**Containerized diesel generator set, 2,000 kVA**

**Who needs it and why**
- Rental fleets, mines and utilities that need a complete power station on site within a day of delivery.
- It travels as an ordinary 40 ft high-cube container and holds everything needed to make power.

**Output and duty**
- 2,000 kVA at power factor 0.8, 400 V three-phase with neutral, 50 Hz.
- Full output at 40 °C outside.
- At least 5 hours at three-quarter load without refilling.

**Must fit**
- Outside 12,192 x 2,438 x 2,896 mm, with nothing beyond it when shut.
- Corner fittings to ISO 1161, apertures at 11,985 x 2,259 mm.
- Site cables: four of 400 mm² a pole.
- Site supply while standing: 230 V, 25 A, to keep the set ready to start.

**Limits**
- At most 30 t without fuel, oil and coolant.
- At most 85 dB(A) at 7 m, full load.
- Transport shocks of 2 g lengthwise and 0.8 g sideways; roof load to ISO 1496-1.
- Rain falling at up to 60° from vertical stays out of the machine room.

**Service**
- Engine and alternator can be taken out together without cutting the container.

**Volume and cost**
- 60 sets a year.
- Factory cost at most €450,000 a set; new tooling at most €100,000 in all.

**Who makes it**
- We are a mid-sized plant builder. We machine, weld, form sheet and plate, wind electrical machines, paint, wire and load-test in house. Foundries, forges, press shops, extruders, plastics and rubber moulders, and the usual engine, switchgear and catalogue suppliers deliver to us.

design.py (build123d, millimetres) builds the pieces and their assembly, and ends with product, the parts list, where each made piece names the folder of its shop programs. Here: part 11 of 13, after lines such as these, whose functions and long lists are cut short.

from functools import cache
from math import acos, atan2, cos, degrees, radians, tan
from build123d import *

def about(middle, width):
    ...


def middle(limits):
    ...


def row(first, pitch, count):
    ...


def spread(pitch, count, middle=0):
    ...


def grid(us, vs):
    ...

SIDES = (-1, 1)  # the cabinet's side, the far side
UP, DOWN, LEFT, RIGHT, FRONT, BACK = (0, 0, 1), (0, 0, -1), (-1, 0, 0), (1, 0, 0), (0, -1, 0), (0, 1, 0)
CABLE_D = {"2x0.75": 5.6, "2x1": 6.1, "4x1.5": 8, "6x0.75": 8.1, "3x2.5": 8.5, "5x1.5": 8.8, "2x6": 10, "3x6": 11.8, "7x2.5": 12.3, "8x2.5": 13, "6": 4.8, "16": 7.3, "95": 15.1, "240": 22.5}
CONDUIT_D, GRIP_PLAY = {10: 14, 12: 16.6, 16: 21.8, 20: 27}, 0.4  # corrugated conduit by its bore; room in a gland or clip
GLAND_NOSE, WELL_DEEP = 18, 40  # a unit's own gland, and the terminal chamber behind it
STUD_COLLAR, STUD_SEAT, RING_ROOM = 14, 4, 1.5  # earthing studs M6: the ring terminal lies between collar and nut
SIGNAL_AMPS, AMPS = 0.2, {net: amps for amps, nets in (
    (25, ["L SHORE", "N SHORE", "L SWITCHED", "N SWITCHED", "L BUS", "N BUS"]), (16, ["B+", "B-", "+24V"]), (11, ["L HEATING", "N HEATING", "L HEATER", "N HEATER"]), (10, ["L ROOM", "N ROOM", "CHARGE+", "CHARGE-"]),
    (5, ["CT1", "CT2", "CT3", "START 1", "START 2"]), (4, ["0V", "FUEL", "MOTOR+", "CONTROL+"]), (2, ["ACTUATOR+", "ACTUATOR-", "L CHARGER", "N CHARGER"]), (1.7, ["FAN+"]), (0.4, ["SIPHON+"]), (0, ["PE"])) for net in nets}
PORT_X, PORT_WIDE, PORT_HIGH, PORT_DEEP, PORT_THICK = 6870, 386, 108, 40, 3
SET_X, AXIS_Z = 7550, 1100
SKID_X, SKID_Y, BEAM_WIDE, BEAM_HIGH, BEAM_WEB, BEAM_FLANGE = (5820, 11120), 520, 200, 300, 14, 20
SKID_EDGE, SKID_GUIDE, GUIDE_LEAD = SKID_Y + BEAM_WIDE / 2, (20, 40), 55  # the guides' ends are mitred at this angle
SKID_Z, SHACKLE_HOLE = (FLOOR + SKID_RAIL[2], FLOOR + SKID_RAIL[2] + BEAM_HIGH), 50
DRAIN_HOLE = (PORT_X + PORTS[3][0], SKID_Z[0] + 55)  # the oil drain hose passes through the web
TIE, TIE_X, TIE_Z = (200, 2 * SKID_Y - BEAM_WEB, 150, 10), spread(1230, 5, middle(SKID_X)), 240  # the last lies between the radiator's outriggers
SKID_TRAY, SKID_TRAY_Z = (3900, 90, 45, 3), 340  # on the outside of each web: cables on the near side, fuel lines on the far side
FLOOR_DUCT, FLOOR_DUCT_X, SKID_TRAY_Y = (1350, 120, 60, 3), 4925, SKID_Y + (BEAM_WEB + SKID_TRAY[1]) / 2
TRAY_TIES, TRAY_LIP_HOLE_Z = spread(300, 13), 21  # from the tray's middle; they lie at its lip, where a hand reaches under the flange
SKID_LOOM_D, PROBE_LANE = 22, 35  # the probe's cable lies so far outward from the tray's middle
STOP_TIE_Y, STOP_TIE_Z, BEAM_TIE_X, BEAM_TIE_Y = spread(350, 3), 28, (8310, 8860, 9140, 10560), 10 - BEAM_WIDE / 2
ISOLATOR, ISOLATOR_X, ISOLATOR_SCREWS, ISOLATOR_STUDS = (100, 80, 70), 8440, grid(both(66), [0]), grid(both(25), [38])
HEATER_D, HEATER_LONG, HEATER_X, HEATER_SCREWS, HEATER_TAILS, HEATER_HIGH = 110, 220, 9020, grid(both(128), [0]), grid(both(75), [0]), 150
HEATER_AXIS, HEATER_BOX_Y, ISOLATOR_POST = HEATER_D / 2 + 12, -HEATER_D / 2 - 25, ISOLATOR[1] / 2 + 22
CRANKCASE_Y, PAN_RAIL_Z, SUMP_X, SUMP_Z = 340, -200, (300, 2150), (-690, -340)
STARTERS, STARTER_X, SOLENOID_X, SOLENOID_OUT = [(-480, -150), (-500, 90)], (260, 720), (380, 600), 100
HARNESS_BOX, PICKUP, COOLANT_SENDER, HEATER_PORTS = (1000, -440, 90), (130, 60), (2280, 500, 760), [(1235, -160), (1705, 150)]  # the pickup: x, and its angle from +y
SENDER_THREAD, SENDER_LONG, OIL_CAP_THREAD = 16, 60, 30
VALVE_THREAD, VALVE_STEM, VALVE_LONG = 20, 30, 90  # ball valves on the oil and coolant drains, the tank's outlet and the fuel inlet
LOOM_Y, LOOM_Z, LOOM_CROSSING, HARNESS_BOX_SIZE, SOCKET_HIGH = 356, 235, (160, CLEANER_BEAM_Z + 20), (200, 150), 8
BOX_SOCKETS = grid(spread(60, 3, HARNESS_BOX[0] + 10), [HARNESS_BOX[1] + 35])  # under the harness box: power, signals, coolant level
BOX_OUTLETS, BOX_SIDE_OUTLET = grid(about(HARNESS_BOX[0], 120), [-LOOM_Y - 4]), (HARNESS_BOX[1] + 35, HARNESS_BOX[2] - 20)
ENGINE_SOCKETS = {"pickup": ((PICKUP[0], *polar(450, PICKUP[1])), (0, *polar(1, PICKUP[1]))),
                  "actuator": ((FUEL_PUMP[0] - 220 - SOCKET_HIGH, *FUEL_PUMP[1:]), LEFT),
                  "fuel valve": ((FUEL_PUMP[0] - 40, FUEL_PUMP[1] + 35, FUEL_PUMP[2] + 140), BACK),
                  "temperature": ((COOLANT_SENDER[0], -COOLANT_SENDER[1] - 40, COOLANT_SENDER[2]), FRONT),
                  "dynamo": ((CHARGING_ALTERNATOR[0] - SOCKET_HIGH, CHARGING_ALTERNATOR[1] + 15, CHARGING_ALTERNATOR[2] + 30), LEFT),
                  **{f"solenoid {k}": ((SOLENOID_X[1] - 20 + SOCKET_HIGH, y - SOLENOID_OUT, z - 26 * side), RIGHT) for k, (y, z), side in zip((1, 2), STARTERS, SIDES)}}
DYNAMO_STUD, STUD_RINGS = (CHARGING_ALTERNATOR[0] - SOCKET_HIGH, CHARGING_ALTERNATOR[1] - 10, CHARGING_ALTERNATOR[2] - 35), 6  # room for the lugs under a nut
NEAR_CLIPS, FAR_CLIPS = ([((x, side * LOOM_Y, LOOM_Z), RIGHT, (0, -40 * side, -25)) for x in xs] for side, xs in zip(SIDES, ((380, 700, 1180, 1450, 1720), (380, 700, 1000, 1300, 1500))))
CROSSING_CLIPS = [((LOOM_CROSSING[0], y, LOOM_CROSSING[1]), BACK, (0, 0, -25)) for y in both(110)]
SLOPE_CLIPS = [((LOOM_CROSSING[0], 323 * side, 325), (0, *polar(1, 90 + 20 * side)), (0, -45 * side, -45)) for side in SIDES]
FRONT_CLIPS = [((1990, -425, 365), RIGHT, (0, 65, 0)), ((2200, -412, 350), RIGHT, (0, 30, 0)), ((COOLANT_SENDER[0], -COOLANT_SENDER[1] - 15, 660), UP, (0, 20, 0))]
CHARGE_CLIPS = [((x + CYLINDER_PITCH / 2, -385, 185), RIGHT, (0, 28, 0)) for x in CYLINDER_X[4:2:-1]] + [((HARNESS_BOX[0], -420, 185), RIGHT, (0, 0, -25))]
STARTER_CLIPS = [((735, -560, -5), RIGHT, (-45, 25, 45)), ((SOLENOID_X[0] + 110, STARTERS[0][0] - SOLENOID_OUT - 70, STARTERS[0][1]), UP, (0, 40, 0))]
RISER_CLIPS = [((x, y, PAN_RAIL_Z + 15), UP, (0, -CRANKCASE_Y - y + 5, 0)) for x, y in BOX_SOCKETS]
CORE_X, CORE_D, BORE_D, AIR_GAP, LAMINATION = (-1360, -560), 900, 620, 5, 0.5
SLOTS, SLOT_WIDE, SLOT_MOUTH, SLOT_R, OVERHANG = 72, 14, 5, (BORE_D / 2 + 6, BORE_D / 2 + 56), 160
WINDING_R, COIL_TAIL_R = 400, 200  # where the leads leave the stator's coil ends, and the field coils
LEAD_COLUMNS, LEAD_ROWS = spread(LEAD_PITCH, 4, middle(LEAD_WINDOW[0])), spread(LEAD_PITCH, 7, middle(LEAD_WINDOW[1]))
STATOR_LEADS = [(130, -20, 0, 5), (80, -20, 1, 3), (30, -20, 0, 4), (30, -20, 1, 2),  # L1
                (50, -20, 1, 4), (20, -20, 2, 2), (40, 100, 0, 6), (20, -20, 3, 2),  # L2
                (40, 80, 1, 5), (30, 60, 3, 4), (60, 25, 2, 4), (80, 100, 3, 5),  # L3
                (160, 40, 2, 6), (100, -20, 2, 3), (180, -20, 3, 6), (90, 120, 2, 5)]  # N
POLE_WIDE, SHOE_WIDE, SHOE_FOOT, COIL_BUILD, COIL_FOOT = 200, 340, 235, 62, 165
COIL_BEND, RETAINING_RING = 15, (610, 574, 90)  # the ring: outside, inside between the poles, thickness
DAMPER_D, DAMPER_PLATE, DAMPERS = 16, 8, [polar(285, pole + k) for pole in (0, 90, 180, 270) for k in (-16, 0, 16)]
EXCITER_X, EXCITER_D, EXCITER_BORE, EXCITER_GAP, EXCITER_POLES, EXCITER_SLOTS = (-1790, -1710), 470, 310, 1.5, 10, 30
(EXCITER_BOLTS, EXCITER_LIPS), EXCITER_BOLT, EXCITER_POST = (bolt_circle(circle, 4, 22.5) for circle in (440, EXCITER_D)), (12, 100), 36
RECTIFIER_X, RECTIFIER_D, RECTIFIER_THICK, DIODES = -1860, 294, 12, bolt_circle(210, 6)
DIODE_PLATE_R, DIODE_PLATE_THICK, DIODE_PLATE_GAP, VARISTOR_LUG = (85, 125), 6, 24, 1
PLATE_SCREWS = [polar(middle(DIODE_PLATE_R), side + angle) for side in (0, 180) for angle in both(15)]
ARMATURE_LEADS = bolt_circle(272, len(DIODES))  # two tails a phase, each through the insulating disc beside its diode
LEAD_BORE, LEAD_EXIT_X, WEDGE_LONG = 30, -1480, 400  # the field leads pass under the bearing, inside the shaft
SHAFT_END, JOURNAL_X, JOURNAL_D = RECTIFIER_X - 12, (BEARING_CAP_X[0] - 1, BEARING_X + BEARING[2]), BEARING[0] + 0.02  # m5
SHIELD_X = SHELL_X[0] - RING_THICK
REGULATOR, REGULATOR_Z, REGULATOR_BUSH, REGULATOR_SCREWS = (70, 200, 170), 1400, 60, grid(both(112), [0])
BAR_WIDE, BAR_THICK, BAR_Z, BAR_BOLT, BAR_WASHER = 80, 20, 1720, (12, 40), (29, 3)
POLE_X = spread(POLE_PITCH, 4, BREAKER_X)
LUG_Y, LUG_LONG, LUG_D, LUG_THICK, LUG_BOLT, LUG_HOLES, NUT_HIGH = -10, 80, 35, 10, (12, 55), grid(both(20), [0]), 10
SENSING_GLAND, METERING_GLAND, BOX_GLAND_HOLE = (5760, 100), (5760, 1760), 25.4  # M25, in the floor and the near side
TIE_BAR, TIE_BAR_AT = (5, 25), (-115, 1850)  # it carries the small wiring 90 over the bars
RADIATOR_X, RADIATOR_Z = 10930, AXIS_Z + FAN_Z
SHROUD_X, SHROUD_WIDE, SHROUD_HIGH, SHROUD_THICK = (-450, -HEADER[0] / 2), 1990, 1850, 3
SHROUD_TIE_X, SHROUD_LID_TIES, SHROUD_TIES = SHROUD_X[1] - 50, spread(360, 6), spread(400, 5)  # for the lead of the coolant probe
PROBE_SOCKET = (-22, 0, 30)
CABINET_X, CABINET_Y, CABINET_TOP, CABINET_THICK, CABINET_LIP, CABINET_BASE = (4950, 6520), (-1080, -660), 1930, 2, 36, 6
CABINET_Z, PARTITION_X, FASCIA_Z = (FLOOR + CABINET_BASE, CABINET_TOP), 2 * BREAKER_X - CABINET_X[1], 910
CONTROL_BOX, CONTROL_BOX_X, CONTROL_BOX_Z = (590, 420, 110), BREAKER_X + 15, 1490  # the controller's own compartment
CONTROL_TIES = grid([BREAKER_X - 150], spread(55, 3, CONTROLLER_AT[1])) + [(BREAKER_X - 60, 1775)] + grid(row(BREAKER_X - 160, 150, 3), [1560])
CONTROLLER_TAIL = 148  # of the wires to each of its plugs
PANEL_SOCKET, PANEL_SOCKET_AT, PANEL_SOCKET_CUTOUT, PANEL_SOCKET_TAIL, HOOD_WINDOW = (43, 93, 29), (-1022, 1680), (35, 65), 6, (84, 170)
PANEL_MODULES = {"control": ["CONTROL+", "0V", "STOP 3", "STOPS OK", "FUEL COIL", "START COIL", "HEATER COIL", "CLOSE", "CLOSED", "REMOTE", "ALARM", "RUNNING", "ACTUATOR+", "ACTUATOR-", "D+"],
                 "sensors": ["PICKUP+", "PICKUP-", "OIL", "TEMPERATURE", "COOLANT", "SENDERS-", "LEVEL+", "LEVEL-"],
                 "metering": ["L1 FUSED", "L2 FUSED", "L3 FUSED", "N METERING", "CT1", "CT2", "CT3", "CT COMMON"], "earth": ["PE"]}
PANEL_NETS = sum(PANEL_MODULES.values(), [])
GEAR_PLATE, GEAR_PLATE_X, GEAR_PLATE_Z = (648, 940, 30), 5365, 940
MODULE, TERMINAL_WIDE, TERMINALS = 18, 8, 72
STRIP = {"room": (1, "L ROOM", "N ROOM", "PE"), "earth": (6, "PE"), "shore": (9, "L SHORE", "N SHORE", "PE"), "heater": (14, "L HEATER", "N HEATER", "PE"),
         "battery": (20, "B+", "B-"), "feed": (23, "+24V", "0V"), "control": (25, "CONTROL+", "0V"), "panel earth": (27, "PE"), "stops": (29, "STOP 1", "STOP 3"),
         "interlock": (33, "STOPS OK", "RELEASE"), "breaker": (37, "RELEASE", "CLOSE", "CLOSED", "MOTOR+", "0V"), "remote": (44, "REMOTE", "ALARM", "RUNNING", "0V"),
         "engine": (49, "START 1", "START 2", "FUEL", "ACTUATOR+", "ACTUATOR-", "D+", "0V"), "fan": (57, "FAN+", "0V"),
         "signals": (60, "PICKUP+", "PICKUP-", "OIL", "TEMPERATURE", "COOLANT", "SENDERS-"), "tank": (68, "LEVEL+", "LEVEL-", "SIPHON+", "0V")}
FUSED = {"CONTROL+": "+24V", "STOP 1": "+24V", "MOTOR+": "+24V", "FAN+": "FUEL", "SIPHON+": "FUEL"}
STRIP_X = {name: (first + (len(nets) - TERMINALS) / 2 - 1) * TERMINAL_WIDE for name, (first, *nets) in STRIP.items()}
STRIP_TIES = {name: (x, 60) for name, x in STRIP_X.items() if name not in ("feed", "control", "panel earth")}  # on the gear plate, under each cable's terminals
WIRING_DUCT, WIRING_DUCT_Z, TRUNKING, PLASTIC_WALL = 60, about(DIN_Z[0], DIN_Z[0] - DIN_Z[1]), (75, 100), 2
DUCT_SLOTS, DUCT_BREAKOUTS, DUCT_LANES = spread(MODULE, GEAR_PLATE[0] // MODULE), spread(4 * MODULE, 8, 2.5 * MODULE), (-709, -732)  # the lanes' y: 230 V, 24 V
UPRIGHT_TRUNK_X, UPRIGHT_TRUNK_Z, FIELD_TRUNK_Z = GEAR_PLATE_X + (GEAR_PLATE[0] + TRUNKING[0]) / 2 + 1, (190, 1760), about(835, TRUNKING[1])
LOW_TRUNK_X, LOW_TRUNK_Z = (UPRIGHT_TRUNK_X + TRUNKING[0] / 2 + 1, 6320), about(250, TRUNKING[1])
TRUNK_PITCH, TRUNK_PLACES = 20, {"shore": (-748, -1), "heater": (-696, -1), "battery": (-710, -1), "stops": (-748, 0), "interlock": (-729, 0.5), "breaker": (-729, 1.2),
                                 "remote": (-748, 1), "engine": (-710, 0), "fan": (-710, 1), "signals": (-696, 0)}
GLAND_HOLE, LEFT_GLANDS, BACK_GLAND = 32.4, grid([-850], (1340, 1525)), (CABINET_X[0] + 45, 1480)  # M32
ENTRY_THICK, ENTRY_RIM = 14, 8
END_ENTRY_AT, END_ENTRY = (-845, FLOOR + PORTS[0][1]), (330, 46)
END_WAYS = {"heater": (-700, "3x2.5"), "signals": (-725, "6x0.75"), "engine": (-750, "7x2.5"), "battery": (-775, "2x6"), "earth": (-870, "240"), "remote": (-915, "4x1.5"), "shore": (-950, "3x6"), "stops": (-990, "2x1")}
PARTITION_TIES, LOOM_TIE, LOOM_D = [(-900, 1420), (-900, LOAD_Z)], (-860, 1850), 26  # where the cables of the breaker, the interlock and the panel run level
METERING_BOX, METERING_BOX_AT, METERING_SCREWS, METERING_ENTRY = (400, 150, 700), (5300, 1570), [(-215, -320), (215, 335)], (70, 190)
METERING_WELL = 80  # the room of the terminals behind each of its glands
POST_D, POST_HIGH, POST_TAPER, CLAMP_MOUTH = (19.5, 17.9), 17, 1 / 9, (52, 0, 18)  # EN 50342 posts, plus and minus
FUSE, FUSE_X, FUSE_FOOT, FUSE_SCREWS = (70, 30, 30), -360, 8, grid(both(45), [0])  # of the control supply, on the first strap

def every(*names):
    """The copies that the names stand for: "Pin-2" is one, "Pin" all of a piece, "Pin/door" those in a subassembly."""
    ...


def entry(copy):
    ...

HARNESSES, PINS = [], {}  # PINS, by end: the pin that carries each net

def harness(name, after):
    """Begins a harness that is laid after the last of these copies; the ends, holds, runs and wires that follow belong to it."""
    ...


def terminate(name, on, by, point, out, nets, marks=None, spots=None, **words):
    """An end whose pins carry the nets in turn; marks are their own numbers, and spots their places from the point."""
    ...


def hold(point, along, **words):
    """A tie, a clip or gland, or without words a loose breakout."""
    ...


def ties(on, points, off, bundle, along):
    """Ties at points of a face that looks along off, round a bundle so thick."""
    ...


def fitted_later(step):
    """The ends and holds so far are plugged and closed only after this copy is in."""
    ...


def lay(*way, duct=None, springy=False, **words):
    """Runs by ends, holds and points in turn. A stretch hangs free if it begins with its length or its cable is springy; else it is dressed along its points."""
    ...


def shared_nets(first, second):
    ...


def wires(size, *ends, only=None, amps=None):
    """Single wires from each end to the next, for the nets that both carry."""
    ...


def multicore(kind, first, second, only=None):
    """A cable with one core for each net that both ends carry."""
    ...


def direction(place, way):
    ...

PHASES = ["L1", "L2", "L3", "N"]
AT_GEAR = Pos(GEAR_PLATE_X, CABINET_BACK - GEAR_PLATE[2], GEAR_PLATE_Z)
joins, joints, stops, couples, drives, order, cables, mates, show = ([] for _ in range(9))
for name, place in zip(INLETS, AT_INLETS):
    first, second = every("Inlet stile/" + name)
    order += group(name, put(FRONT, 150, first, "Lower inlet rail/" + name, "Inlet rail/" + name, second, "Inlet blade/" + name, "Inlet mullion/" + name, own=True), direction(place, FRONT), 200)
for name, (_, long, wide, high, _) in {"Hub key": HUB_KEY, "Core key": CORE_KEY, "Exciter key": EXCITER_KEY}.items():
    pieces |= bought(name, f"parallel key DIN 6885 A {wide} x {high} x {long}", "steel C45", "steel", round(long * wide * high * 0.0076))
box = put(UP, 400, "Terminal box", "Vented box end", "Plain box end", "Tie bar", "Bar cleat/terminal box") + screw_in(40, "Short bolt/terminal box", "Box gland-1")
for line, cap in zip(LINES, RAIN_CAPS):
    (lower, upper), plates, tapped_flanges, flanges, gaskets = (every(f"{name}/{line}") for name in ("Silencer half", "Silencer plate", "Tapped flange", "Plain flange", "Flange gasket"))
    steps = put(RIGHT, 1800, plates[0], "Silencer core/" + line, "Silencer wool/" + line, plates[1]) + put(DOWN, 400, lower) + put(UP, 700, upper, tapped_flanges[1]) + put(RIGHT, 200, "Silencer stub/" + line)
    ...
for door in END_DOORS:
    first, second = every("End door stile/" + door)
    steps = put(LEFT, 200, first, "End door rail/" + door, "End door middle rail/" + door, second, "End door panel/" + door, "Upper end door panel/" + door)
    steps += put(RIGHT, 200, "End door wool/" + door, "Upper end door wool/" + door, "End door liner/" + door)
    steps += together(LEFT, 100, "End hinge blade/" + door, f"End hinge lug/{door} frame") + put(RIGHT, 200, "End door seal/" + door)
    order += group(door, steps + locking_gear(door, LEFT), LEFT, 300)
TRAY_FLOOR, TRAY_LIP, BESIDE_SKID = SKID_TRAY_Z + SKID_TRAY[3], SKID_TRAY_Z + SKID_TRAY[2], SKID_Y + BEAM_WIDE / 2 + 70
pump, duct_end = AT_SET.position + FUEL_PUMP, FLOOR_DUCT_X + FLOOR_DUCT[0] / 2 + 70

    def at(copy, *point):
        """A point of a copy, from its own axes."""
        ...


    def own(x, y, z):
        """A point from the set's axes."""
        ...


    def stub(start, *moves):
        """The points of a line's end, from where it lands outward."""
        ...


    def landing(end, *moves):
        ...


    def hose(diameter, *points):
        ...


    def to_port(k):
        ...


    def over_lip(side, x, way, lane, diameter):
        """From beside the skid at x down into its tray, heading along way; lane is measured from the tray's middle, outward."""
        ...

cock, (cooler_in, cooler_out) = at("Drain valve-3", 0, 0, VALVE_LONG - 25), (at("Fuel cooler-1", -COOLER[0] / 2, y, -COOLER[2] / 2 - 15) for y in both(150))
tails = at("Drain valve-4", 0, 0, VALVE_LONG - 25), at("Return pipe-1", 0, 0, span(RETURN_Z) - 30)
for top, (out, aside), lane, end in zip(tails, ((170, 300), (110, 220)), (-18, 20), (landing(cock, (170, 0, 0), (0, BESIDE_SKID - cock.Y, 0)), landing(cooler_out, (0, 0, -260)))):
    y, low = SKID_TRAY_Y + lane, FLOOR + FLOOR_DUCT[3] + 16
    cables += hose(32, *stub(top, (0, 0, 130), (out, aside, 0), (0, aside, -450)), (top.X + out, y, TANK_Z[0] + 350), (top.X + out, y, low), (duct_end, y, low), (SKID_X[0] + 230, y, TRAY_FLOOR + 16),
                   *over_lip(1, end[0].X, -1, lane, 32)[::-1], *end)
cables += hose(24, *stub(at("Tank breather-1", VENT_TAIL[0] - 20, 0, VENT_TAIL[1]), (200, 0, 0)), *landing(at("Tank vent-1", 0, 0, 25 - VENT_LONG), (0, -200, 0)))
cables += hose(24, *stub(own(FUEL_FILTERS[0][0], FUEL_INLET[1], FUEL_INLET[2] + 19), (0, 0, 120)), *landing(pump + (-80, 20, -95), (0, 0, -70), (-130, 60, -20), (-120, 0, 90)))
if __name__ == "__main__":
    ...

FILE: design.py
    cables += hose(32, *stub(pump + (40, 75, 0), (0, 160, 0)), (pump.X + 40, BESIDE_SKID, SKID_Z[1] + 25), *landing(cooler_in, (0, 0, SKID_Z[1] + 25 - cooler_in.Z)))

    # Heater hoses, oil drain and coolant drain
    for (x, y), (port_x, port_z) in zip(HEATER_TAILS, HEATER_PORTS):
        cables += hose(26, *stub(at("Jacket heater-1", x, y, HEATER_HIGH - 20), (0, 0, 130)), *landing(own(port_x, -CRANKCASE_Y - 40, port_z), (0, -170, 0)))
    drain, on_ties = at("Drain valve-1", 0, 0, VALVE_LONG - 25), TIE_Z + TIE[2] + 15
    cables += hose(28, *stub(drain, (0, 130, 0), (-400, 0, on_ties - drain.Z)), *[(DRAIN_HOLE[0], y, on_ties) for y in (drain.Y + 130, 100)], (DRAIN_HOLE[0], -300, DRAIN_HOLE[1]), *to_port(4))
    cables += hose(28, *stub(at("Drain valve-2", 0, 0, VALVE_LONG - 25), (0, 0, -180)), (RADIATOR_X - 300, 27 - SKID_TRAY_Y, TRAY_FLOOR + 14), *over_lip(-1, PORT_X + 230, 1, -27, 28)[::-1], *to_port(5))

    # Stator leads: 400 V, 2,887 A by four leads a pole to the terminal bars, and on by braids, line bars, breaker and load bars
    harness("Stator leads", "@N")
    barrels = sorted(((at(lug, x, LUG_LONG, LUG_D / 2), lug) for lug in every("Lead lug", "Lower lead lug") for x, _ in LUG_HOLES), key=lambda barrel: round(barrel[0].X))
    for k, ((mouth, lug), (run, rise, column, rank)) in enumerate(zip(barrels, STATOR_LEADS)):
        x, y, phase = LEAD_COLUMNS[column], LEAD_ROWS[rank], PHASES[k // 4]
        root = own(x + 18, y, (WINDING_R ** 2 - y * y) ** 0.5)
        coils = terminate(f"winding {phase} {k % 4 + 1}", "Stator winding-1", "lead", root, Vector(-18, 0, 80).normalized(), [phase])
        barrel = terminate(f"lug {phase} {k % 4 + 1}", f"Terminal bar-{k // 4 + 1}", "ring M12", mouth, BACK, [phase], drawn=lug, mm2=400)
        lay(barrel, mouth + (0, run, 0), (SET_X + x, y, mouth.Z + rise), root + (-18, 0, 80), coils)
        wires("400 mm2 silicone", coils, barrel, amps=722)

    # Rotor: each phase of the exciter's armature feeds one diode of each plate, and these the four field coils in series with 100 V DC
    harness("Armature tails", "Varistor")
    plate_x, coil_x = RECTIFIER_X - DIODE_PLATE_THICK, CORE_X[0] - DAMPER_PLATE - COIL_BEND - COIL_BUILD
    for k, (hole, pin) in enumerate(zip(ARMATURE_LEADS, DIODES)):
        phase, outward = ["EXCITER " + "UVW"[k % 3]], Vector(0, *pin).normalized()
        tail = terminate(f"armature {k + 1}", "Exciter armature winding-1", "lead", own(EXCITER_X[0] - 30, *hole), LEFT, phase)
        diode = terminate(f"diode {k + 1}", f"Diode-{k + 1}", "solder", own(plate_x - 22, *pin) + outward * 3, outward, phase)
        lay(tail, own(plate_x - 22, *hole), diode)
        wires("10 mm2 silicone", tail, diode, amps=55)

    def coil_tail(angle, net):
        return terminate(f"coil {angle % 360}", f"Field coil-{(round(angle / 90) - 1) % 4 + 1}", "weld", own(coil_x, *polar(COIL_TAIL_R, angle)), LEFT, [net])

    harness("Field leads", "@poles")
    bore_mouth, bore_exit = (hold(own(x, 0, z), way, by="glue", on="Rotor shaft-1") for x, z, way in ((SHAFT_END + 25, 5, RIGHT), (LEAD_EXIT_X + 5, -80, DOWN)))
    lay(bore_mouth, own(LEAD_EXIT_X + 5, 0, 5), bore_exit)
    banding = hold(own(coil_x - 5, 70, -180), BACK, by="tape", on="Field coil-3")
    for net, screw, angle, way in (("FIELD+", 1, -20, [own(LEAD_EXIT_X, 0, -125), own(coil_x - 5, 35, -180), banding, own(coil_x - 5, 110, -180), own(coil_x - 45, 165, -130)]),
                                   ("FIELD-", 3, -90, [own(LEAD_EXIT_X, 0, -125)])):
        spot, bolt = Vector(0, *PLATE_SCREWS[screw]), every("Button screw/crankshaft")[screw]
        plate = terminate("plate " + net, bolt, "ring M8", own(plate_x - VARISTOR_LUG, 0, 0) + spot, -spot.normalized(), [net], row=LEFT, after="Varistor-2", fitted_in_place=True)
        lay(plate, own(plate_x - 6, 0, 0) + spot * 0.75, own(plate_x - 40, 0, 0) + spot * 0.5, own(plate_x - 40, 0, 5), bore_mouth)
        lay(bore_exit, *way, own(coil_x - 45, *polar(COIL_TAIL_R, angle)), coil_tail(angle, net))
        wires("25 mm2 silicone", plate, coil_tail(angle, net), amps=95)
    for k, angle in enumerate(row(20, 90, 3), 1):
        link = [coil_tail(turn, f"FIELD {k}") for turn in (angle, angle + 50)]
        lay(link[0], *[own(coil_x - 35, *polar(COIL_TAIL_R, turn)) for turn in (angle, angle + 50)], link[1])
        wires("25 mm2 silicone", *link, amps=95)

    # Regulator: 200 V from the stator's auxiliary winding, and 100 V DC to the exciter's field
    harness("Excitation", "Varistor")
    regulator = terminate("regulator power", "Voltage regulator-1", "Mega-Fit 2x3", at("Voltage regulator-1", 0, 0, -9), RIGHT, ["AUXILIARY 1", "AUXILIARY 2", "", "EXCITER+", "EXCITER-"], row=BACK)
    auxiliary = terminate("auxiliary winding", "Stator winding-1", "lead", own(CORE_X[0] - OVERHANG, -40, 330), LEFT, ["AUXILIARY 1", "AUXILIARY 2"], row=BACK)
    field = terminate("exciter field", "Exciter field winding-1", "lead", own(EXCITER_X[0] - 16, 0, 198), UP, ["EXCITER+", "EXCITER-"], row=BACK)
    post, fork = polar((EXCITER_D + EXCITER_POST) / 2 + 5, 112.5), hold(own(EXCITER_X[0] - 60, 0, 280), LEFT)
    lay(auxiliary, own(SHIELD_X - 30, -40, 300), own(SHIELD_X - 55, *post), hold(own(SHIELD_X - 90, *post), LEFT, tie="End shield-1"), own(EXCITER_X[0] + 40, *post), own(EXCITER_X[0] - 25, 0, 280), fork, cover="sleeve")
    lay(field, own(EXCITER_X[0] - 16, 0, 280), fork, 70, regulator, cover="sleeve")
    wires("2.5 mm2 silicone", auxiliary, regulator, field, amps=4)

    # It senses the bars by short-circuit-proof leads, and has its own fuses. They are plugged through the cowl's open top, and drawn up through the gland as the box is set down
    def bar_tap(k, side):
        """A ring under one of the two bolts of a pole's lugs, and the way off the lug."""
        x, z = POLE_X[k] + LUG_HOLES[side][0], BAR_Z + BAR_THICK + LUG_THICK
        return terminate("bar " + PHASES[k], f"Lug bolt-{2 * k + side + 1}", "ring M12", (x, LUG_Y, z), FRONT, [PHASES[k]], row=UP, fitted_in_place=True), (x, LUG_Y - 42, z + 3)

    harness("Sensing", "@cowl")
    (bar_y, bar_z), gland_x = TIE_BAR_AT, SENSING_GLAND[0]
    on_bar = [ties("Tie bar-1", [(x - 80, bar_y, bar_z + TIE_BAR[1])], UP, bundle, LEFT)[0] for x, bundle in zip(POLE_X, (CONDUIT_D[16], 9, 9, 5))]
    for k, tie in enumerate(on_bar):
        tap, off_lug = bar_tap(k, 0)
        lay(tap, off_lug, (off_lug[0], bar_y + 45, bar_z + 35), (POLE_X[k] - 40, bar_y, bar_z + 35), tie, cover="sleeve")
    lay(*on_bar[::-1], cover="sleeve")
    gland = hold(at("Box gland-1", 0, 0, 10), DOWN, by="Box gland-1")
    lay(on_bar[0], (gland_x, bar_y, bar_z + 38), (*SENSING_GLAND, bar_z + 38), gland, cover="conduit 16")
    fitted_later("@N")
    regulator = terminate("regulator sensing", "Voltage regulator-1", "Mega-Fit 2x2", at("Voltage regulator-1", 0, 0, 10), RIGHT, PHASES, row=BACK)
    lay(gland, 350, (gland_x, 50, REGULATOR_Z + 50), regulator, cover="sleeve")
    for phase in PHASES:
        wires("2.5 mm2 silicone", "bar " + phase, regulator)

    # Metering: bar voltages and current transformers to the fuses and shorting links of the metering box, where the transformers' common is earthed
    harness("Metering", "Box gland")
    TRANSFORMERS = [[f"CT{k} S1", f"CT{k} S2"] for k in (1, 2, 3)]

    def metering_box(side, nets):
        """Its terminals and its gland on that side."""
        terminals = at("Metering box-1", side * (METERING_BOX[0] / 2 - METERING_WELL), *METERING_ENTRY)
        return terminate("metering box", "Metering box-1", "ferrule", terminals, (side, 0, 0), nets, row=UP, pitch=6), hold(terminals + (side * (METERING_WELL + 12), 0, 0), RIGHT, by="Metering box-1")

    box, gland = metering_box(1, PHASES + sum(TRANSFORMERS, []))
    under_bar = [ties("Tie bar-1", [(x - 50, bar_y, bar_z)], DOWN, bundle, LEFT)[0] for x, bundle in zip(POLE_X, (CONDUIT_D[16], 12, 9, 4))]
    for k, tie in enumerate(under_bar):
        tap, off_lug = bar_tap(k, 1)
        lay(tap, off_lug, (off_lug[0], bar_y, bar_z - 7), tie, cover="sleeve")
        wires("1.5 mm2 silicone", tap, box)
    for k, nets in enumerate(TRANSFORMERS):
        top = at(f"Current transformer-{k + 1}", 0, 0, 52)
        transformer = terminate(f"transformer {k + 1}", f"Current transformer-{k + 1}", "ferrule", top, UP, nets, row=RIGHT, pitch=12)
        lay(transformer, top + (0, 0, 55), (top.X - 10, bar_y, bar_z - 7), under_bar[k], cover="twisted")
        wires("2.5 mm2 silicone", transformer, box, amps=5)
    lay(*under_bar[::-1], cover="sleeve")
    lay(under_bar[0], (gland_x, bar_y, bar_z - 12), (gland_x, -330, METERING_GLAND[1]), hold(at("Box gland-2", 0, 0, 10), FRONT, by="Box gland-2"), 320, (gland_x - 50, -590, METERING_GLAND[1] - 20), gland, cover="conduit 16")
    lay(gland, box)

    # Engine loom: from the harness box along the crankcase, and over the flywheel housing to the far side
    def clips(places):
        return [hold(own(*point), way, by="Engine-1") for point, way, _ in places]

    def engine_plug(name, *nets):
        mouth, way = ENGINE_SOCKETS[name]
        return terminate(name, "Engine-1", "Deutsch 2", own(*mouth), way, nets, keyed="by the length of its branch, and a marker sleeve")

    def before_plug(name, far):
        mouth, way = ENGINE_SOCKETS[name]
        return own(*mouth) + Vector(way) * far

    harness("Engine loom", "Cleaner bolt")
    (rear_top, front_top), loom_z = [own(x, y, HARNESS_BOX[2] + HARNESS_BOX_SIZE[1] / 2 + SOCKET_HIGH) for x, y in BOX_OUTLETS], AXIS_Z + LOOM_Z
    rear = terminate("box rear", "Engine-1", "lead", rear_top, UP, ["PICKUP+", "PICKUP-", "OIL", "SENDERS-", "ACTUATOR+", "ACTUATOR-", "FUEL", "0V"], row=BACK, pitch=1.5)
    front = terminate("box front", "Engine-1", "lead", front_top, UP, ["TEMPERATURE", "SENDERS-", "D+"], row=BACK)
    side_top = own(HARNESS_BOX[0] - HARNESS_BOX_SIZE[0] / 2 - SOCKET_HIGH, *BOX_SIDE_OUTLET)
    starting = terminate("box side", "Engine-1", "lead", side_top, LEFT, ["START 1", "START 2", "0V"], row=UP)
    near, slopes, crossing, far, ahead, (between_starters,) = (clips(places) for places in (NEAR_CLIPS, SLOPE_CLIPS, CROSSING_CLIPS, FAR_CLIPS, FRONT_CLIPS, STARTER_CLIPS[:1]))
    over = [[own(LOOM_CROSSING[0], side * LOOM_Y, LOOM_Z), clip, own(LOOM_CROSSING[0], side * 230, LOOM_CROSSING[1])] for side, clip in zip(SIDES, slopes)]
    lay(rear, (rear_top.X, -LOOM_Y, loom_z), near[1], near[0], *over[0], *crossing, *over[1][::-1], *far, cover="conduit 12")
    lay(front, (front_top.X, -LOOM_Y, loom_z), *near[2:], own(1800, -LOOM_Y, LOOM_Z), own(1900, *FRONT_CLIPS[0][0][1:]), *ahead[:2],
        own(COOLANT_SENDER[0], *FRONT_CLIPS[1][0][1:]), own(*FRONT_CLIPS[2][0]) - (0, 0, 70), ahead[2], cover="conduit 12")
    lay(starting, side_top - (40, 0, 0), own(*STARTER_CLIPS[0][0]) + (60, 0, 0), between_starters, cover="conduit 12")
    pickup, oil_mouth = engine_plug("pickup", "PICKUP+", "PICKUP-"), at("Oil sender-1", 0, 0, SENDER_LONG)
    lay(crossing[1], own(LOOM_CROSSING[0], 160, LOOM_CROSSING[1]), own(PICKUP[0], 330, LOOM_CROSSING[1]), before_plug("pickup", 120), pickup, cover="braid")
    multicore("2x0.5 screened", rear, pickup)

    for outlet, clip, way, plug, size in (
            (rear, slopes[1], [over[1][0], oil_mouth + (-60, -75, 130), oil_mouth + (-60, 0, 70), oil_mouth - (60, 0, 0)], terminate("oil sender", "Oil sender-1", "Deutsch 2", oil_mouth, LEFT, ["OIL", "SENDERS-"]), 1),
            (rear, far[3], [own(1370, LOOM_Y, LOOM_Z), before_plug("actuator", 70)], engine_plug("actuator", "ACTUATOR+", "ACTUATOR-"), 1.5),
            (rear, far[4], [own(1560, LOOM_Y, LOOM_Z), before_plug("fuel valve", 80) - (90, 0, 0), before_plug("fuel valve", 80)], engine_plug("fuel valve", "FUEL", "0V"), 1.5),
            (front, near[4], [own(1770, -LOOM_Y, LOOM_Z), before_plug("dynamo", 70)], engine_plug("dynamo", "D+"), 1),
            (front, ahead[2], [own(*FRONT_CLIPS[2][0]) + (0, 0, 35), before_plug("temperature", 60) - (0, 0, 45), before_plug("temperature", 60)], engine_plug("temperature", "TEMPERATURE", "SENDERS-"), 1),
            *[(starting, between_starters, [own(*STARTER_CLIPS[0][0]) - (35, 0, 0), before_plug(f"solenoid {k}", 65)], engine_plug(f"solenoid {k}", f"START {k}", "0V"), 1.5) for k in (1, 2)]):
        lay(clip, *way, plug, cover="braid")
        wires(f"{size} mm2 silicone", outlet, plug)

    # Starting, 24 V, 900 A for seconds: each pair of batteries feeds its starter and returns through one pole of the isolator.
    # A jumper lets the engine's alternator and the charger fill both pairs; the starters' minus studs and that alternator's case lie on the engine
    def clamp_end(copy, net):
        return terminate(copy.lower().replace("-", " "), "Battery-" + copy[-1], "ring M8", at(copy, *CLAMP_MOUTH), direction(entry(copy)[0].location, RIGHT), [net], drawn=copy, mm2=95, after=copy)

    def before_clamp(copy, far):
        return at(copy, CLAMP_MOUTH[0] + far, *CLAMP_MOUTH[1:])

    def solenoid_stud(k, name, out):
        return terminate(name, "Engine-1", "ring M12", own(SOLENOID_X[1], STARTERS[k][0] - SOLENOID_OUT, STARTERS[k][1]), out, ["BATTERY+"], row=RIGHT)

    def isolator_stud(k, side, name, out, net):
        return terminate(name, "Battery isolator-1", "ring M12", at("Battery isolator-1", ISOLATOR_STUDS[k][0], side * ISOLATOR_POST, ISOLATOR_STUDS[k][1]), out, [net], row=(0, side, 0))

    harness("Charging", "Cleaner bolt")
    dynamo, upper = terminate("dynamo stud", "Engine-1", "ring M8", own(*DYNAMO_STUD), DOWN, ["BATTERY+"], row=LEFT), solenoid_stud(1, "charge", UP)
    solenoid_x, solenoid_y = SET_X + SOLENOID_X[1] + 6, [y - SOLENOID_OUT for y, _ in STARTERS]
    lay(dynamo, own(*DYNAMO_STUD) - (7, 0, 70), own(1780, -440, 190), own(1620, -385, 195), *clips(CHARGE_CLIPS), own(900, -420, 185), own(740, solenoid_y[1], 200), (solenoid_x, solenoid_y[1], AXIS_Z + 200), upper, cover="conduit 10")
    wires("16 mm2 silicone", dynamo, upper, amps=45)
    jumper = [solenoid_stud(k, f"jumper {k + 1}", FRONT) for k in (0, 1)]
    lay(jumper[0], *[(solenoid_x, -690, AXIS_Z + z) for _, z in STARTERS], jumper[1])
    wires("35 mm2 flex", *jumper, amps=45)

    harness("Battery cables", "@cooler")
    TRAY_X, LIP_Y = [middle(SKID_X) + x for x in TRAY_TIES], -SKID_TRAY_Y - SKID_TRAY[1] / 2
    lip_y, lip_z = LIP_Y - CABLE_D["95"] - 1, SKID_TRAY_Z + TRAY_LIP_HOLE_Z + 12
    on_lip = {k: ties("Skid tray-1", [(TRAY_X[k], LIP_Y, lip_z)], FRONT, count * CABLE_D["95"], LEFT)[0] for k, count in {5: 1, 7: 2, 8: 2, 9: 2, 10: 1, 11: 1}.items()}
    lay(*[on_lip[k] for k in sorted(on_lip, reverse=True)])
    for k, (plus_tie, minus_tie, feed_long, return_long) in enumerate(((5, 7, 700, 480), (9, 11, 660, 760))):
        (plus, low), (high, minus) = ([f"{kind} clamp-{2 * k + n}" for kind in ("Plus", "Minus")] for n in (1, 2))
        link = [clamp_end(clamp, f"LINK {k + 1}") for clamp in (low, high)]
        lay(link[0], before_clamp(low, 130), before_clamp(high, 80), link[1])
        feed = [clamp_end(plus, "BATTERY+"), solenoid_stud(k, f"solenoid stud {k + 1}", (0, -0.6 * k, -0.8))]
        lay(feed[0], before_clamp(plus, 70), (before_clamp(plus, 70).X, lip_y, lip_z), on_lip[plus_tie])
        if k:
            lay(on_lip[5], feed_long, (TRAY_X[5] - 150, lip_y - 50, SKID_Z[1]), *clips(STARTER_CLIPS[1:]), own(*STARTER_CLIPS[1][0]) + (0, 0, 50), (solenoid_x, -650, AXIS_Z + 20), feed[1])
        else:
            lay(on_lip[5], feed_long, (TRAY_X[5] - 100, lip_y - 20, SKID_Z[1]), feed[1])
        back = [clamp_end(minus, f"BATTERY- {k + 1}"), isolator_stud(k, -1, f"isolator in {k + 1}", DOWN, f"BATTERY- {k + 1}")]
        stud_x = ISOLATOR_X + ISOLATOR_STUDS[k][0]
        lay(back[0], (before_clamp(minus, 0).X, lip_y, lip_z + 30), on_lip[minus_tie])
        lay(on_lip[7], (stud_x, lip_y, lip_z + 20 + 20 * k), back[1])
        switched = [isolator_stud(k, 1, f"isolator out {k + 1}", UP, "B-"), terminate(f"starter {k + 1}", "Engine-1", "ring M12", own(STARTER_X[1], *STARTERS[k]), DOWN, ["B-"], row=RIGHT)]
        lay(switched[0], return_long, (stud_x - 60, -450, 720 + 200 * k), switched[1])
        for ends in (link, feed, back, switched):
            wires("95 mm2 flex", *ends, amps=45)

    harness("Fuse lead", "Minus clamp")
    fuse_in, fuse_out = (at("Battery fuse-1", side * 20, side * FUSE[1] / 2, FUSE[2] - 10) for side in SIDES)
    ends = terminate("plus post", "Plus clamp-1", "ring M6", at("Plus clamp-1", -23, 9, 9), RIGHT, ["BATTERY+"], row=FRONT), terminate("fuse in", "Battery fuse-1", "ferrule", fuse_in, FRONT, ["BATTERY+"])
    lay(ends[0], (fuse_in.X, *tuple(at("Plus clamp-1", 0, 12, 12))[1:]), ends[1], cover="sleeve")
    wires("6 mm2", *ends, amps=AMPS["B+"])

    # Gear plate: the 230 V wires lie at the back of the ducts, the 24 V wires at the front. Two wires in a terminal share a twin ferrule
    DUCT_Z, SPINES = [GEAR_PLATE_Z + z for z in WIRING_DUCT_Z], [{}, {}]

    def device_end(name, copy, side, lane, nets, marks=None, x=0, pitch=MODULE):
        """The upper (1) or lower (-1) terminals of a device, and their wires' way through the nearest slot into the nearest duct."""
        point = Vector(at(copy, x, 0, 0).X, lane, entry(copy)[1 + (side > 0)][2])
        slot, z = GEAR_PLATE_X + min(DUCT_SLOTS, key=lambda u: abs(GEAR_PLATE_X + u - point.X)), DUCT_Z[point.Z > middle(DUCT_Z)]
        terminate(name, copy, "ferrule", point, (0, 0, side), nets, marks or row(1 + (side < 0), 2, len(nets)), [(u, 0, 0) for u in spread(pitch, len(nets))])
        jog = [(slot, lane, z - side * (WIRING_DUCT / 2 + 12))] if abs(slot - point.X) > 1 else []
        return name, *jog, Vector(slot, lane, z)

    def poles(*device, **words):
        """Such terminals, with their wires led on along the duct to the next breakout."""
        name, *jog, inside = device_end(*device, **words)
        k, x = DUCT_Z.index(inside.Z), min(GEAR_PLATE_X + u for u in DUCT_BREAKOUTS if GEAR_PLATE_X + u > inside.X + MODULE)
        SPINES[k][x] = SPINES[k].get(x) or hold((x, inside.Y, inside.Z), RIGHT)
        lay(name, *jog, inside, SPINES[k][x])
        return name

    def strip_top(name, lane, count=None):
        first, *nets = STRIP[name]
        fed = [FUSED.get(net, net) if name != "control" else net for net in nets[:count]]
        return poles("strip " + name, "Terminal strip-1", 1, lane, fed, row(first, 1, len(fed)), STRIP_X[name] - (len(nets) - len(fed)) * TERMINAL_WIDE / 2, TERMINAL_WIDE)

    def close_ducts():
        """Lays the spine of each duct, and gives its last breakout."""
        spines = [[spine.pop(x) for x in sorted(spine)] for spine in SPINES]
        for k, spine in enumerate(spines):
            lay(*spine, duct=f"Wiring duct-{k + 1}")
        return [spine[-1] for spine in spines]

    # 230 V, 25 A from the shore: isolator, residual current breaker, and miniature breakers 1, of 10 A, for the room, 2 for the charger and 3 for the jacket heater
    harness("Shore circuits", "Terminal strip")
    MCBS, (lane, _) = every("Room breaker", "Miniature breaker"), DUCT_LANES

    def mains(name, copy, side, circuit):
        return poles(name, copy, side, lane, [f"{pole} {circuit}" for pole in "LN"])

    wires("6 mm2 silicone", strip_top("shore", lane, 2), mains("isolator in", "Shore isolator-1", -1, "SHORE"))
    bridge = [device_end(name, copy, 1, lane, ["L SWITCHED", "N SWITCHED"]) for name, copy in (("isolator out", "Shore isolator-1"), ("RCD in", "Residual current breaker-1"))]
    lay(*bridge[0], *bridge[1][::-1], duct="Wiring duct-2")
    wires("6 mm2 silicone", bridge[0][0], bridge[1][0])
    wires("6 mm2 silicone", mains("RCD out", "Residual current breaker-1", -1, "BUS"), *[mains(f"MCB {k + 1} in", MCBS[k], -1, "BUS") for k in range(3)])
    wires("2.5 mm2", mains("MCB 1 out", MCBS[0], 1, "ROOM"), strip_top("room", lane, 2))
    wires("2.5 mm2", mains("MCB 2 out", MCBS[1], 1, "CHARGER"), poles("charger in", "Battery charger-1", -1, lane, ["L CHARGER", "N CHARGER", "PE"], ["L", "N", "PE"], -3 * MODULE, 8), strip_top("earth", lane))
    wires("2.5 mm2", mains("MCB 3 out", MCBS[2], 1, "HEATING"), mains("contactor in", "Heater contactor-1", 1, "HEATING"))
    wires("2.5 mm2", mains("contactor out", "Heater contactor-1", -1, "HEATER"), strip_top("heater", lane, 2))
    lower, upper = close_ducts()
    lay(lower, *[(UPRIGHT_TRUNK_X, lane, z) for z in DUCT_Z], upper, duct="Upright trunking-1")

    # 24 V from the batteries: miniature breakers 4 for the charger and 5 for the controls. The three stop buttons lie in series before the controller's
    # stop input, which feeds its outputs to the three relays and to the breaker's undervoltage release; the switch under the gland plate opens that too
    harness("Control circuits", "Terminal strip")
    lane = DUCT_LANES[1]
    wires("6 mm2", strip_top("battery", lane), *[poles(f"MCB {k + 1} in", MCBS[k], -1, lane, ["B+", "B-"]) for k in (3, 4)])
    wires("2.5 mm2", poles("MCB 4 out", MCBS[3], 1, lane, ["CHARGE+", "CHARGE-"]), poles("charger out", "Battery charger-1", -1, lane, ["CHARGE+", "CHARGE-"], ["plus", "minus"], 3 * MODULE, 8))
    supply, tops = poles("MCB 5 out", MCBS[4], 1, lane, ["+24V", "0V"]), {name: strip_top(name, lane) for name in list(STRIP)[5:]}
    RELAYS = list(zip(every("Control relay"), ("START 1", "START 2", "FUEL"), ("START COIL", "START COIL", "FUEL COIL")))
    contacts = [poles(f"relay {k} contact", relay, 1, lane, ["+24V", net], [11, 14], pitch=12) for k, (relay, net, _) in enumerate(RELAYS, 1)]
    coils = [poles(f"relay {k} coil", relay, -1, lane, [net, "0V"], ["A1", "A2"], pitch=12) for k, (relay, _, net) in enumerate(RELAYS, 1)]
    heater_coil = poles("contactor coil", "Heater contactor-1", -1, lane, ["HEATER COIL", "0V"], ["A1", "A2"])
    hood = terminate("panel plug", "Panel socket-1", f"heavy-duty {len(PANEL_NETS)}", at("Panel socket-1", 0, 0, PANEL_SOCKET[2]), LEFT, PANEL_NETS, row=UP, amps=10, after="@control panel")
    wires("2.5 mm2 silicone", supply, tops["feed"])
    wires("2.5 mm2", supply, *contacts, only=["+24V"], amps=10)
    wires("2.5 mm2", *[tops[name] for name in ("feed", "stops", "breaker")], only=["+24V"], amps=5)
    wires("2.5 mm2", *[tops[name] for name in ("feed", "breaker", "remote", "engine", "fan", "tank")], only=["0V"], amps=10)
    wires("1.5 mm2", tops["control"], heater_coil, *coils, only=["0V"], amps=0.4)
    for contact in contacts:
        wires("2.5 mm2", contact, tops["engine"])
    wires("2.5 mm2", tops["engine"], tops["fan"], tops["tank"], only=["FUEL"], amps=2.1)
    wires("1.5 mm2", tops["control"], hood, amps=AMPS["CONTROL+"])
    wires("2.5 mm2", tops["panel earth"], hood)
    for start in [heater_coil, *coils[1:], *[tops[name] for name in ("stops", "interlock", "breaker", "remote", "engine", "signals", "tank")]]:
        wires("1 mm2", start, hood, only=[net for net in shared_nets(start, hood) if net not in ("0V", "PICKUP+", "PICKUP-")])
    wires("1 mm2", *coils[:2], only=["START COIL"])
    multicore("2x0.5 screened", tops["signals"], hood, only=["PICKUP+", "PICKUP-"])
    box, gland = metering_box(-1, PANEL_MODULES["metering"])
    back_gland = hold(at("Cabinet gland-1", 0, 0, 10), FRONT, by="Cabinet gland-1")
    lay(box, gland, springy=True)
    lay(gland, 460, (BACK_GLAND[0] - 10, -560, 1690), (BACK_GLAND[0], -540, 1550), back_gland, cover="conduit 20")
    lay(back_gland, (BACK_GLAND[0], lane, BACK_GLAND[1]), SPINES[1][min(SPINES[1])], duct="Wiring duct-2")
    multicore("8x2.5", box, hood)
    fork, loom_x = hold((UPRIGHT_TRUNK_X + 15, lane, DUCT_Z[1] + 90), UP), PARTITION_X - LOOM_D / 2
    for last, z in zip(close_ducts(), DUCT_Z):
        lay(last, (UPRIGHT_TRUNK_X + 15, lane, z), fork, duct="Upright trunking-1")
    lay(fork, (UPRIGHT_TRUNK_X + 15, lane + 20, UPRIGHT_TRUNK_Z[1] + 10), (loom_x, lane - 10, LOOM_TIE[1]), *ties("Cabinet partition-1", [(PARTITION_X, *LOOM_TIE)], LEFT, LOOM_D, FRONT),
        450, (loom_x - 60, -980, 1840), (loom_x - 130, -1015, 1760), hood, springy=True, cover="spiral")

    # Control panel: wired through the controller's cutout, and the controller is plugged before it is clipped in
    harness("Control panel", "Stop button")
    back_y, modules = CABINET_Y[0] + CONTROL_BOX[2] - CABINET_THICK, {}
    for (name, nets), z in zip(PANEL_MODULES.items(), (-20, -2, 14, 28)):
        spots = [(0, y, z) for z, y in grid(spread(5, (len(nets) + 4) // 5), spread(5, min(len(nets), 5)))]
        tail = Vector(CONTROL_BOX_X - CONTROL_BOX[0] / 2 + PANEL_SOCKET_TAIL, *PANEL_SOCKET_AT) + (0, 0, z)
        modules[name] = terminate("socket " + name, "Panel socket-1", "spring", tail, RIGHT, nets, [PANEL_NETS.index(net) + 1 for net in nets], spots), tail + (40, 0, 0)
    on_back = [ties("Control box-1", [(x, back_y, z)], FRONT, bundle, RIGHT)[0] for (x, z), bundle in zip(CONTROL_TIES, (12, 10, 12, 7, 3, 5, 5))]

    def controller(name, x, z, nets):
        return terminate("controller " + name, "Controller-1", f"pluggable 5.08 {len(nets)}", at("Controller-1", x, 42, z), BACK, nets, row=RIGHT)

    for (start, off_socket), tie, (x, z) in zip(modules.values(), on_back, CONTROL_TIES[:3]):
        lay(start, off_socket, (x - 35, back_y - 6, z), tie)
    lay(*on_back[2:4])
    volts, currents = [pin for net in PANEL_MODULES["metering"][:4] for pin in (net, "")][:-1], PANEL_MODULES["metering"][4:]  # 400 V lies on every second pin
    for module, tie, plug, size in (("control", 0, controller("control", -40, -55, [net for net in PANEL_MODULES["control"] if net != "STOP 3"]), 1), ("sensors", 1, controller("sensors", -20, 0, PANEL_MODULES["sensors"]), 1),
                                    ("metering", 2, controller("currents", -50, 55, currents), 2.5), ("metering", 3, controller("volts", 40, 55, volts), 1.5)):
        lay(on_back[tie], CONTROLLER_TAIL, plug)
        wires(f"{size} mm2", modules[module][0], plug, only=[net for net in PINS[plug] if "PICKUP" not in net])
    multicore("2x0.5 screened", modules["sensors"][0], "controller sensors", only=["PICKUP+", "PICKUP-"])
    inputs, stop_input = controller("buttons", 55, -55, ["BUTTON 1", "BUTTON 2", "BUTTONS-"]), controller("stop", 90, -55, ["STOP 4", ""])
    (first, behind_first), (second, _), (stop_button, behind_stop) = (
        (terminate(copy.lower().replace("-", " "), copy, "ferrule", at(copy, 0, 0, -45), BACK, nets, row=RIGHT, pitch=10), at(copy, 0, 0, -90))
        for copy, nets in zip(every("Push button", "Stop button"), (["BUTTON 1", "BUTTONS-"], ["BUTTON 2", "BUTTONS-"], ["STOP 3", "STOP 4"])))
    lay(*modules["control"], *on_back[4:], behind_stop, stop_button)
    lay(first, behind_first, on_back[5], CONTROLLER_TAIL, inputs, CONTROLLER_TAIL, second, cover="twisted")
    lay(stop_input, CONTROLLER_TAIL, on_back[6])
    wires("1 mm2", first, inputs, second)
    wires("1 mm2", modules["control"][0], stop_button, stop_input)

    def on_stud(name, copy, seat=STUD_SEAT, **words):
        return terminate(name, copy, "ring M6", at(copy, 0, 0, seat), DOWN, ["PE"], row=direction(entry(copy)[0].location, UP), **words)

    lay(*modules["earth"], at("Earth stud-1", 0, 0, STUD_SEAT + 3) - (0, 0, 60), on_stud("panel stud", "Earth stud-1"))
    wires("2.5 mm2", modules["earth"][0], "panel stud")

    # Field cables: each is tied under its terminals, and goes down the upright trunking and along the low one
    TRUNK_END = LOW_TRUNK_X[1] + 35

    def from_strip(name, bundle, **words):
        """The lower terminals of a group, and the tie under them."""
        (first, *nets), (x, z) = STRIP[name], STRIP_TIES[name]
        point = (GEAR_PLATE_X + x, AT_GEAR.position.Y - 10, entry("Terminal strip-1")[1][2])
        terminals = terminate("strip " + name, "Terminal strip-1", "ferrule", point, DOWN, nets, row(first, 1, len(nets)), [(u, 0, 0) for u in spread(TERMINAL_WIDE, len(nets))], **words)
        tie, = ties("Gear plate-1", [AT_GEAR.position + (x, 0, z)], FRONT, bundle, DOWN)
        lay(terminals, tie, springy=True)
        return terminals, tie

    def down_trunking(name):
        """The corners of a cable's way to the foot of the upright trunking; the cables nest, so that none crosses another."""
        (y, rank), x = TRUNK_PLACES[name], GEAR_PLATE_X + STRIP_X[name]
        upright, high, low = (centre + TRUNK_PITCH * rank for centre in (UPRIGHT_TRUNK_X, middle(FIELD_TRUNK_Z), END_ENTRY_AT[1]))
        return [(x, AT_GEAR.position.Y - 7, GEAR_PLATE_Z + 25), (x, y, GEAR_PLATE_Z - 25), (x, y, high), (upright, y, high), Vector(upright, y, low)]

    def end_grommet(name, **words):
        place = Vector(CABINET_X[1] + (ENTRY_THICK - ENTRY_RIM) / 2, END_WAYS[name][0], END_ENTRY_AT[1])
        return hold(place, RIGHT, by="End entry-1", **words), place

    def to_end_entry(name, **words):
        """From the strip out of the cabinet's end: the terminals, the grommet, and its place."""
        (terminals, tie), (grommet, place) = from_strip(name, CABLE_D[END_WAYS[name][1]]), end_grommet(name)
        *down, foot = down_trunking(name)
        lay(tie, *down, foot, (TRUNK_END, foot.Y, foot.Z), (place.X - 100, place.Y, foot.Z), place - (40, 0, 0), grommet, duct="Upright trunking-1", **words)
        return terminals, grommet, place

    def on_beam(k, size):
        return ties("Skid beam-1", [(BEAM_TIE_X[k], 3 - SKID_EDGE, SKID_Z[1])], UP, CABLE_D[size], RIGHT)[0]

    def to_harness_box(k, name, by, nets):
        """A clip on the crankcase, and the plug above it."""
        return *clips(RISER_CLIPS[k:k + 1]), terminate("box " + name, "Engine-1", by, own(*BOX_SOCKETS[k], HARNESS_BOX[2] - HARNESS_BOX_SIZE[1] / 2 - SOCKET_HIGH), DOWN, nets)

    # The skid is wired before it goes in, and its tails are led into the cabinet later. The engine rides on its mounts, so what rises to it hangs in a free bow
    harness("Skid loom", "@cooler")
    tails = [to_end_entry("engine"), to_end_entry("signals"), to_end_entry("battery", cover="braid")]
    fitted_later("Terminal strip-1")
    tied, loom_y = ties("Skid tray-1", [(x, LIP_Y + SKID_TRAY[3], lip_z) for x in TRAY_X[1:7]], BACK, SKID_LOOM_D, RIGHT), LIP_Y + SKID_TRAY[3] + SKID_LOOM_D / 2
    for (_, grommet, place), words in zip(tails, ({}, {}, {"cover": "braid"})):
        lay(grommet, 600, place + (110, 5, 30), (place.X + 200, place.Y + 50, TRAY_LIP + 25), (TRAY_X[1] - 130, loom_y, TRAY_LIP + 45), tied[0], **words)
    lay(*tied, springy=True, cover="spiral")
    for k, (name, by, kind) in enumerate((("engine", "M23 8", "7x2.5"), ("signals", "M23 12", "6x0.75 screened"))):
        (clip, plug), x = to_harness_box(k, name, by, STRIP[name][1:]), TRAY_X[6] + 130 + 60 * k
        lay(tied[-1], 760 + 50 * k, (x - 30, loom_y - 15, TRAY_LIP + 35), (x, -660, SKID_Z[1]), (x - 30, -570, SKID_Z[1] + 150), clip, plug, springy=True)
        multicore(kind, tails[k][0], plug)
    # The controls are fed by the 30 A fuse beside the plus post, and return through the battery isolator
    fuse, minus = terminate("fuse out", "Battery fuse-1", "ferrule", fuse_out, BACK, ["B+"], after="@cabinet"), isolator_stud(0, 1, "isolator", LEFT, "B-")

    lay(tied[-1], (fuse_out.X, loom_y - 10, TRAY_LIP + 60), fuse_out + (0, 70, 30), fuse_out + (0, 30, 0), fuse, cover="braid")
    lay(tied[-2], (TRAY_X[5] + 45, loom_y, TRAY_LIP + 45), *[(BEAM_TIE_X[0] - 60, -SKID_EDGE - 15, z) for z in (SKID_Z[1] - 35, SKID_Z[1] + 10)], on_beam(0, "6"),
        (BEAM_TIE_X[0] + 25, 3 - SKID_EDGE, SKID_Z[1] + 3), at("Battery isolator-1", -90, ISOLATOR_POST + 3, ISOLATOR_STUDS[0][1]), minus, cover="braid")
    wires("6 mm2", fuse, tails[2][0], minus)

    harness("Heater cable", "@cooler")
    terminals, grommet, place = to_end_entry("heater")
    fitted_later("Terminal strip-1")
    nose, tie_x, high = at("Jacket heater-1", 0, HEATER_BOX_Y - GLAND_NOSE / 2, HEATER_AXIS), BEAM_TIE_X[2], TRAY_LIP + 20
    tied = *ties("Skid tray-1", [(TRAY_X[0], LIP_Y, lip_z)], FRONT, CABLE_D["3x2.5"], RIGHT), on_beam(2, "3x2.5")
    heater = terminate("heater", "Jacket heater-1", "ferrule", at("Jacket heater-1", 0, HEATER_BOX_Y + WELL_DEEP, HEATER_AXIS), FRONT, STRIP["heater"][1:], row=RIGHT, pitch=6)
    lay(grommet, 240, tied[0])
    lay(tied[0], (TRAY_X[0] + 35, LIP_Y - 6, lip_z), (TRAY_X[0] + 75, LIP_Y - 6, high), (TRAY_X[0] + 130, -SKID_TRAY_Y, high), *[(x, -SKID_TRAY_Y, TRAY_FLOOR + 5) for x in (TRAY_X[0] + 220, tie_x + 100)],
        (tie_x + 150, -SKID_TRAY_Y, high + 25), (tie_x + 140, -SKID_EDGE - 25, SKID_Z[1] - 40), (tie_x + 90, -SKID_EDGE - 20, SKID_Z[1] + 8), tied[1], duct="Skid tray-1")
    lay(tied[1], 270, nose + (30, -65, -35), hold(nose, BACK, by="Jacket heater-1"), heater, springy=True)
    multicore("3x2.5", terminals, heater)

    harness("Coolant probe", "@cooler")
    mouth, x, (bottom, top), side_y = at("Coolant probe-1", *PROBE_SOCKET), RADIATOR_X + SHROUD_TIE_X, about(RADIATOR_Z, SHROUD_HIGH + 2 * SHROUD_THICK), -SHROUD_WIDE / 2
    probe, (clip, plug) = terminate("probe", "Coolant probe-1", "Deutsch 2", mouth, LEFT, ["COOLANT", "SENDERS-"]), to_harness_box(2, "coolant", "M12 4", ["COOLANT", "SENDERS-"])
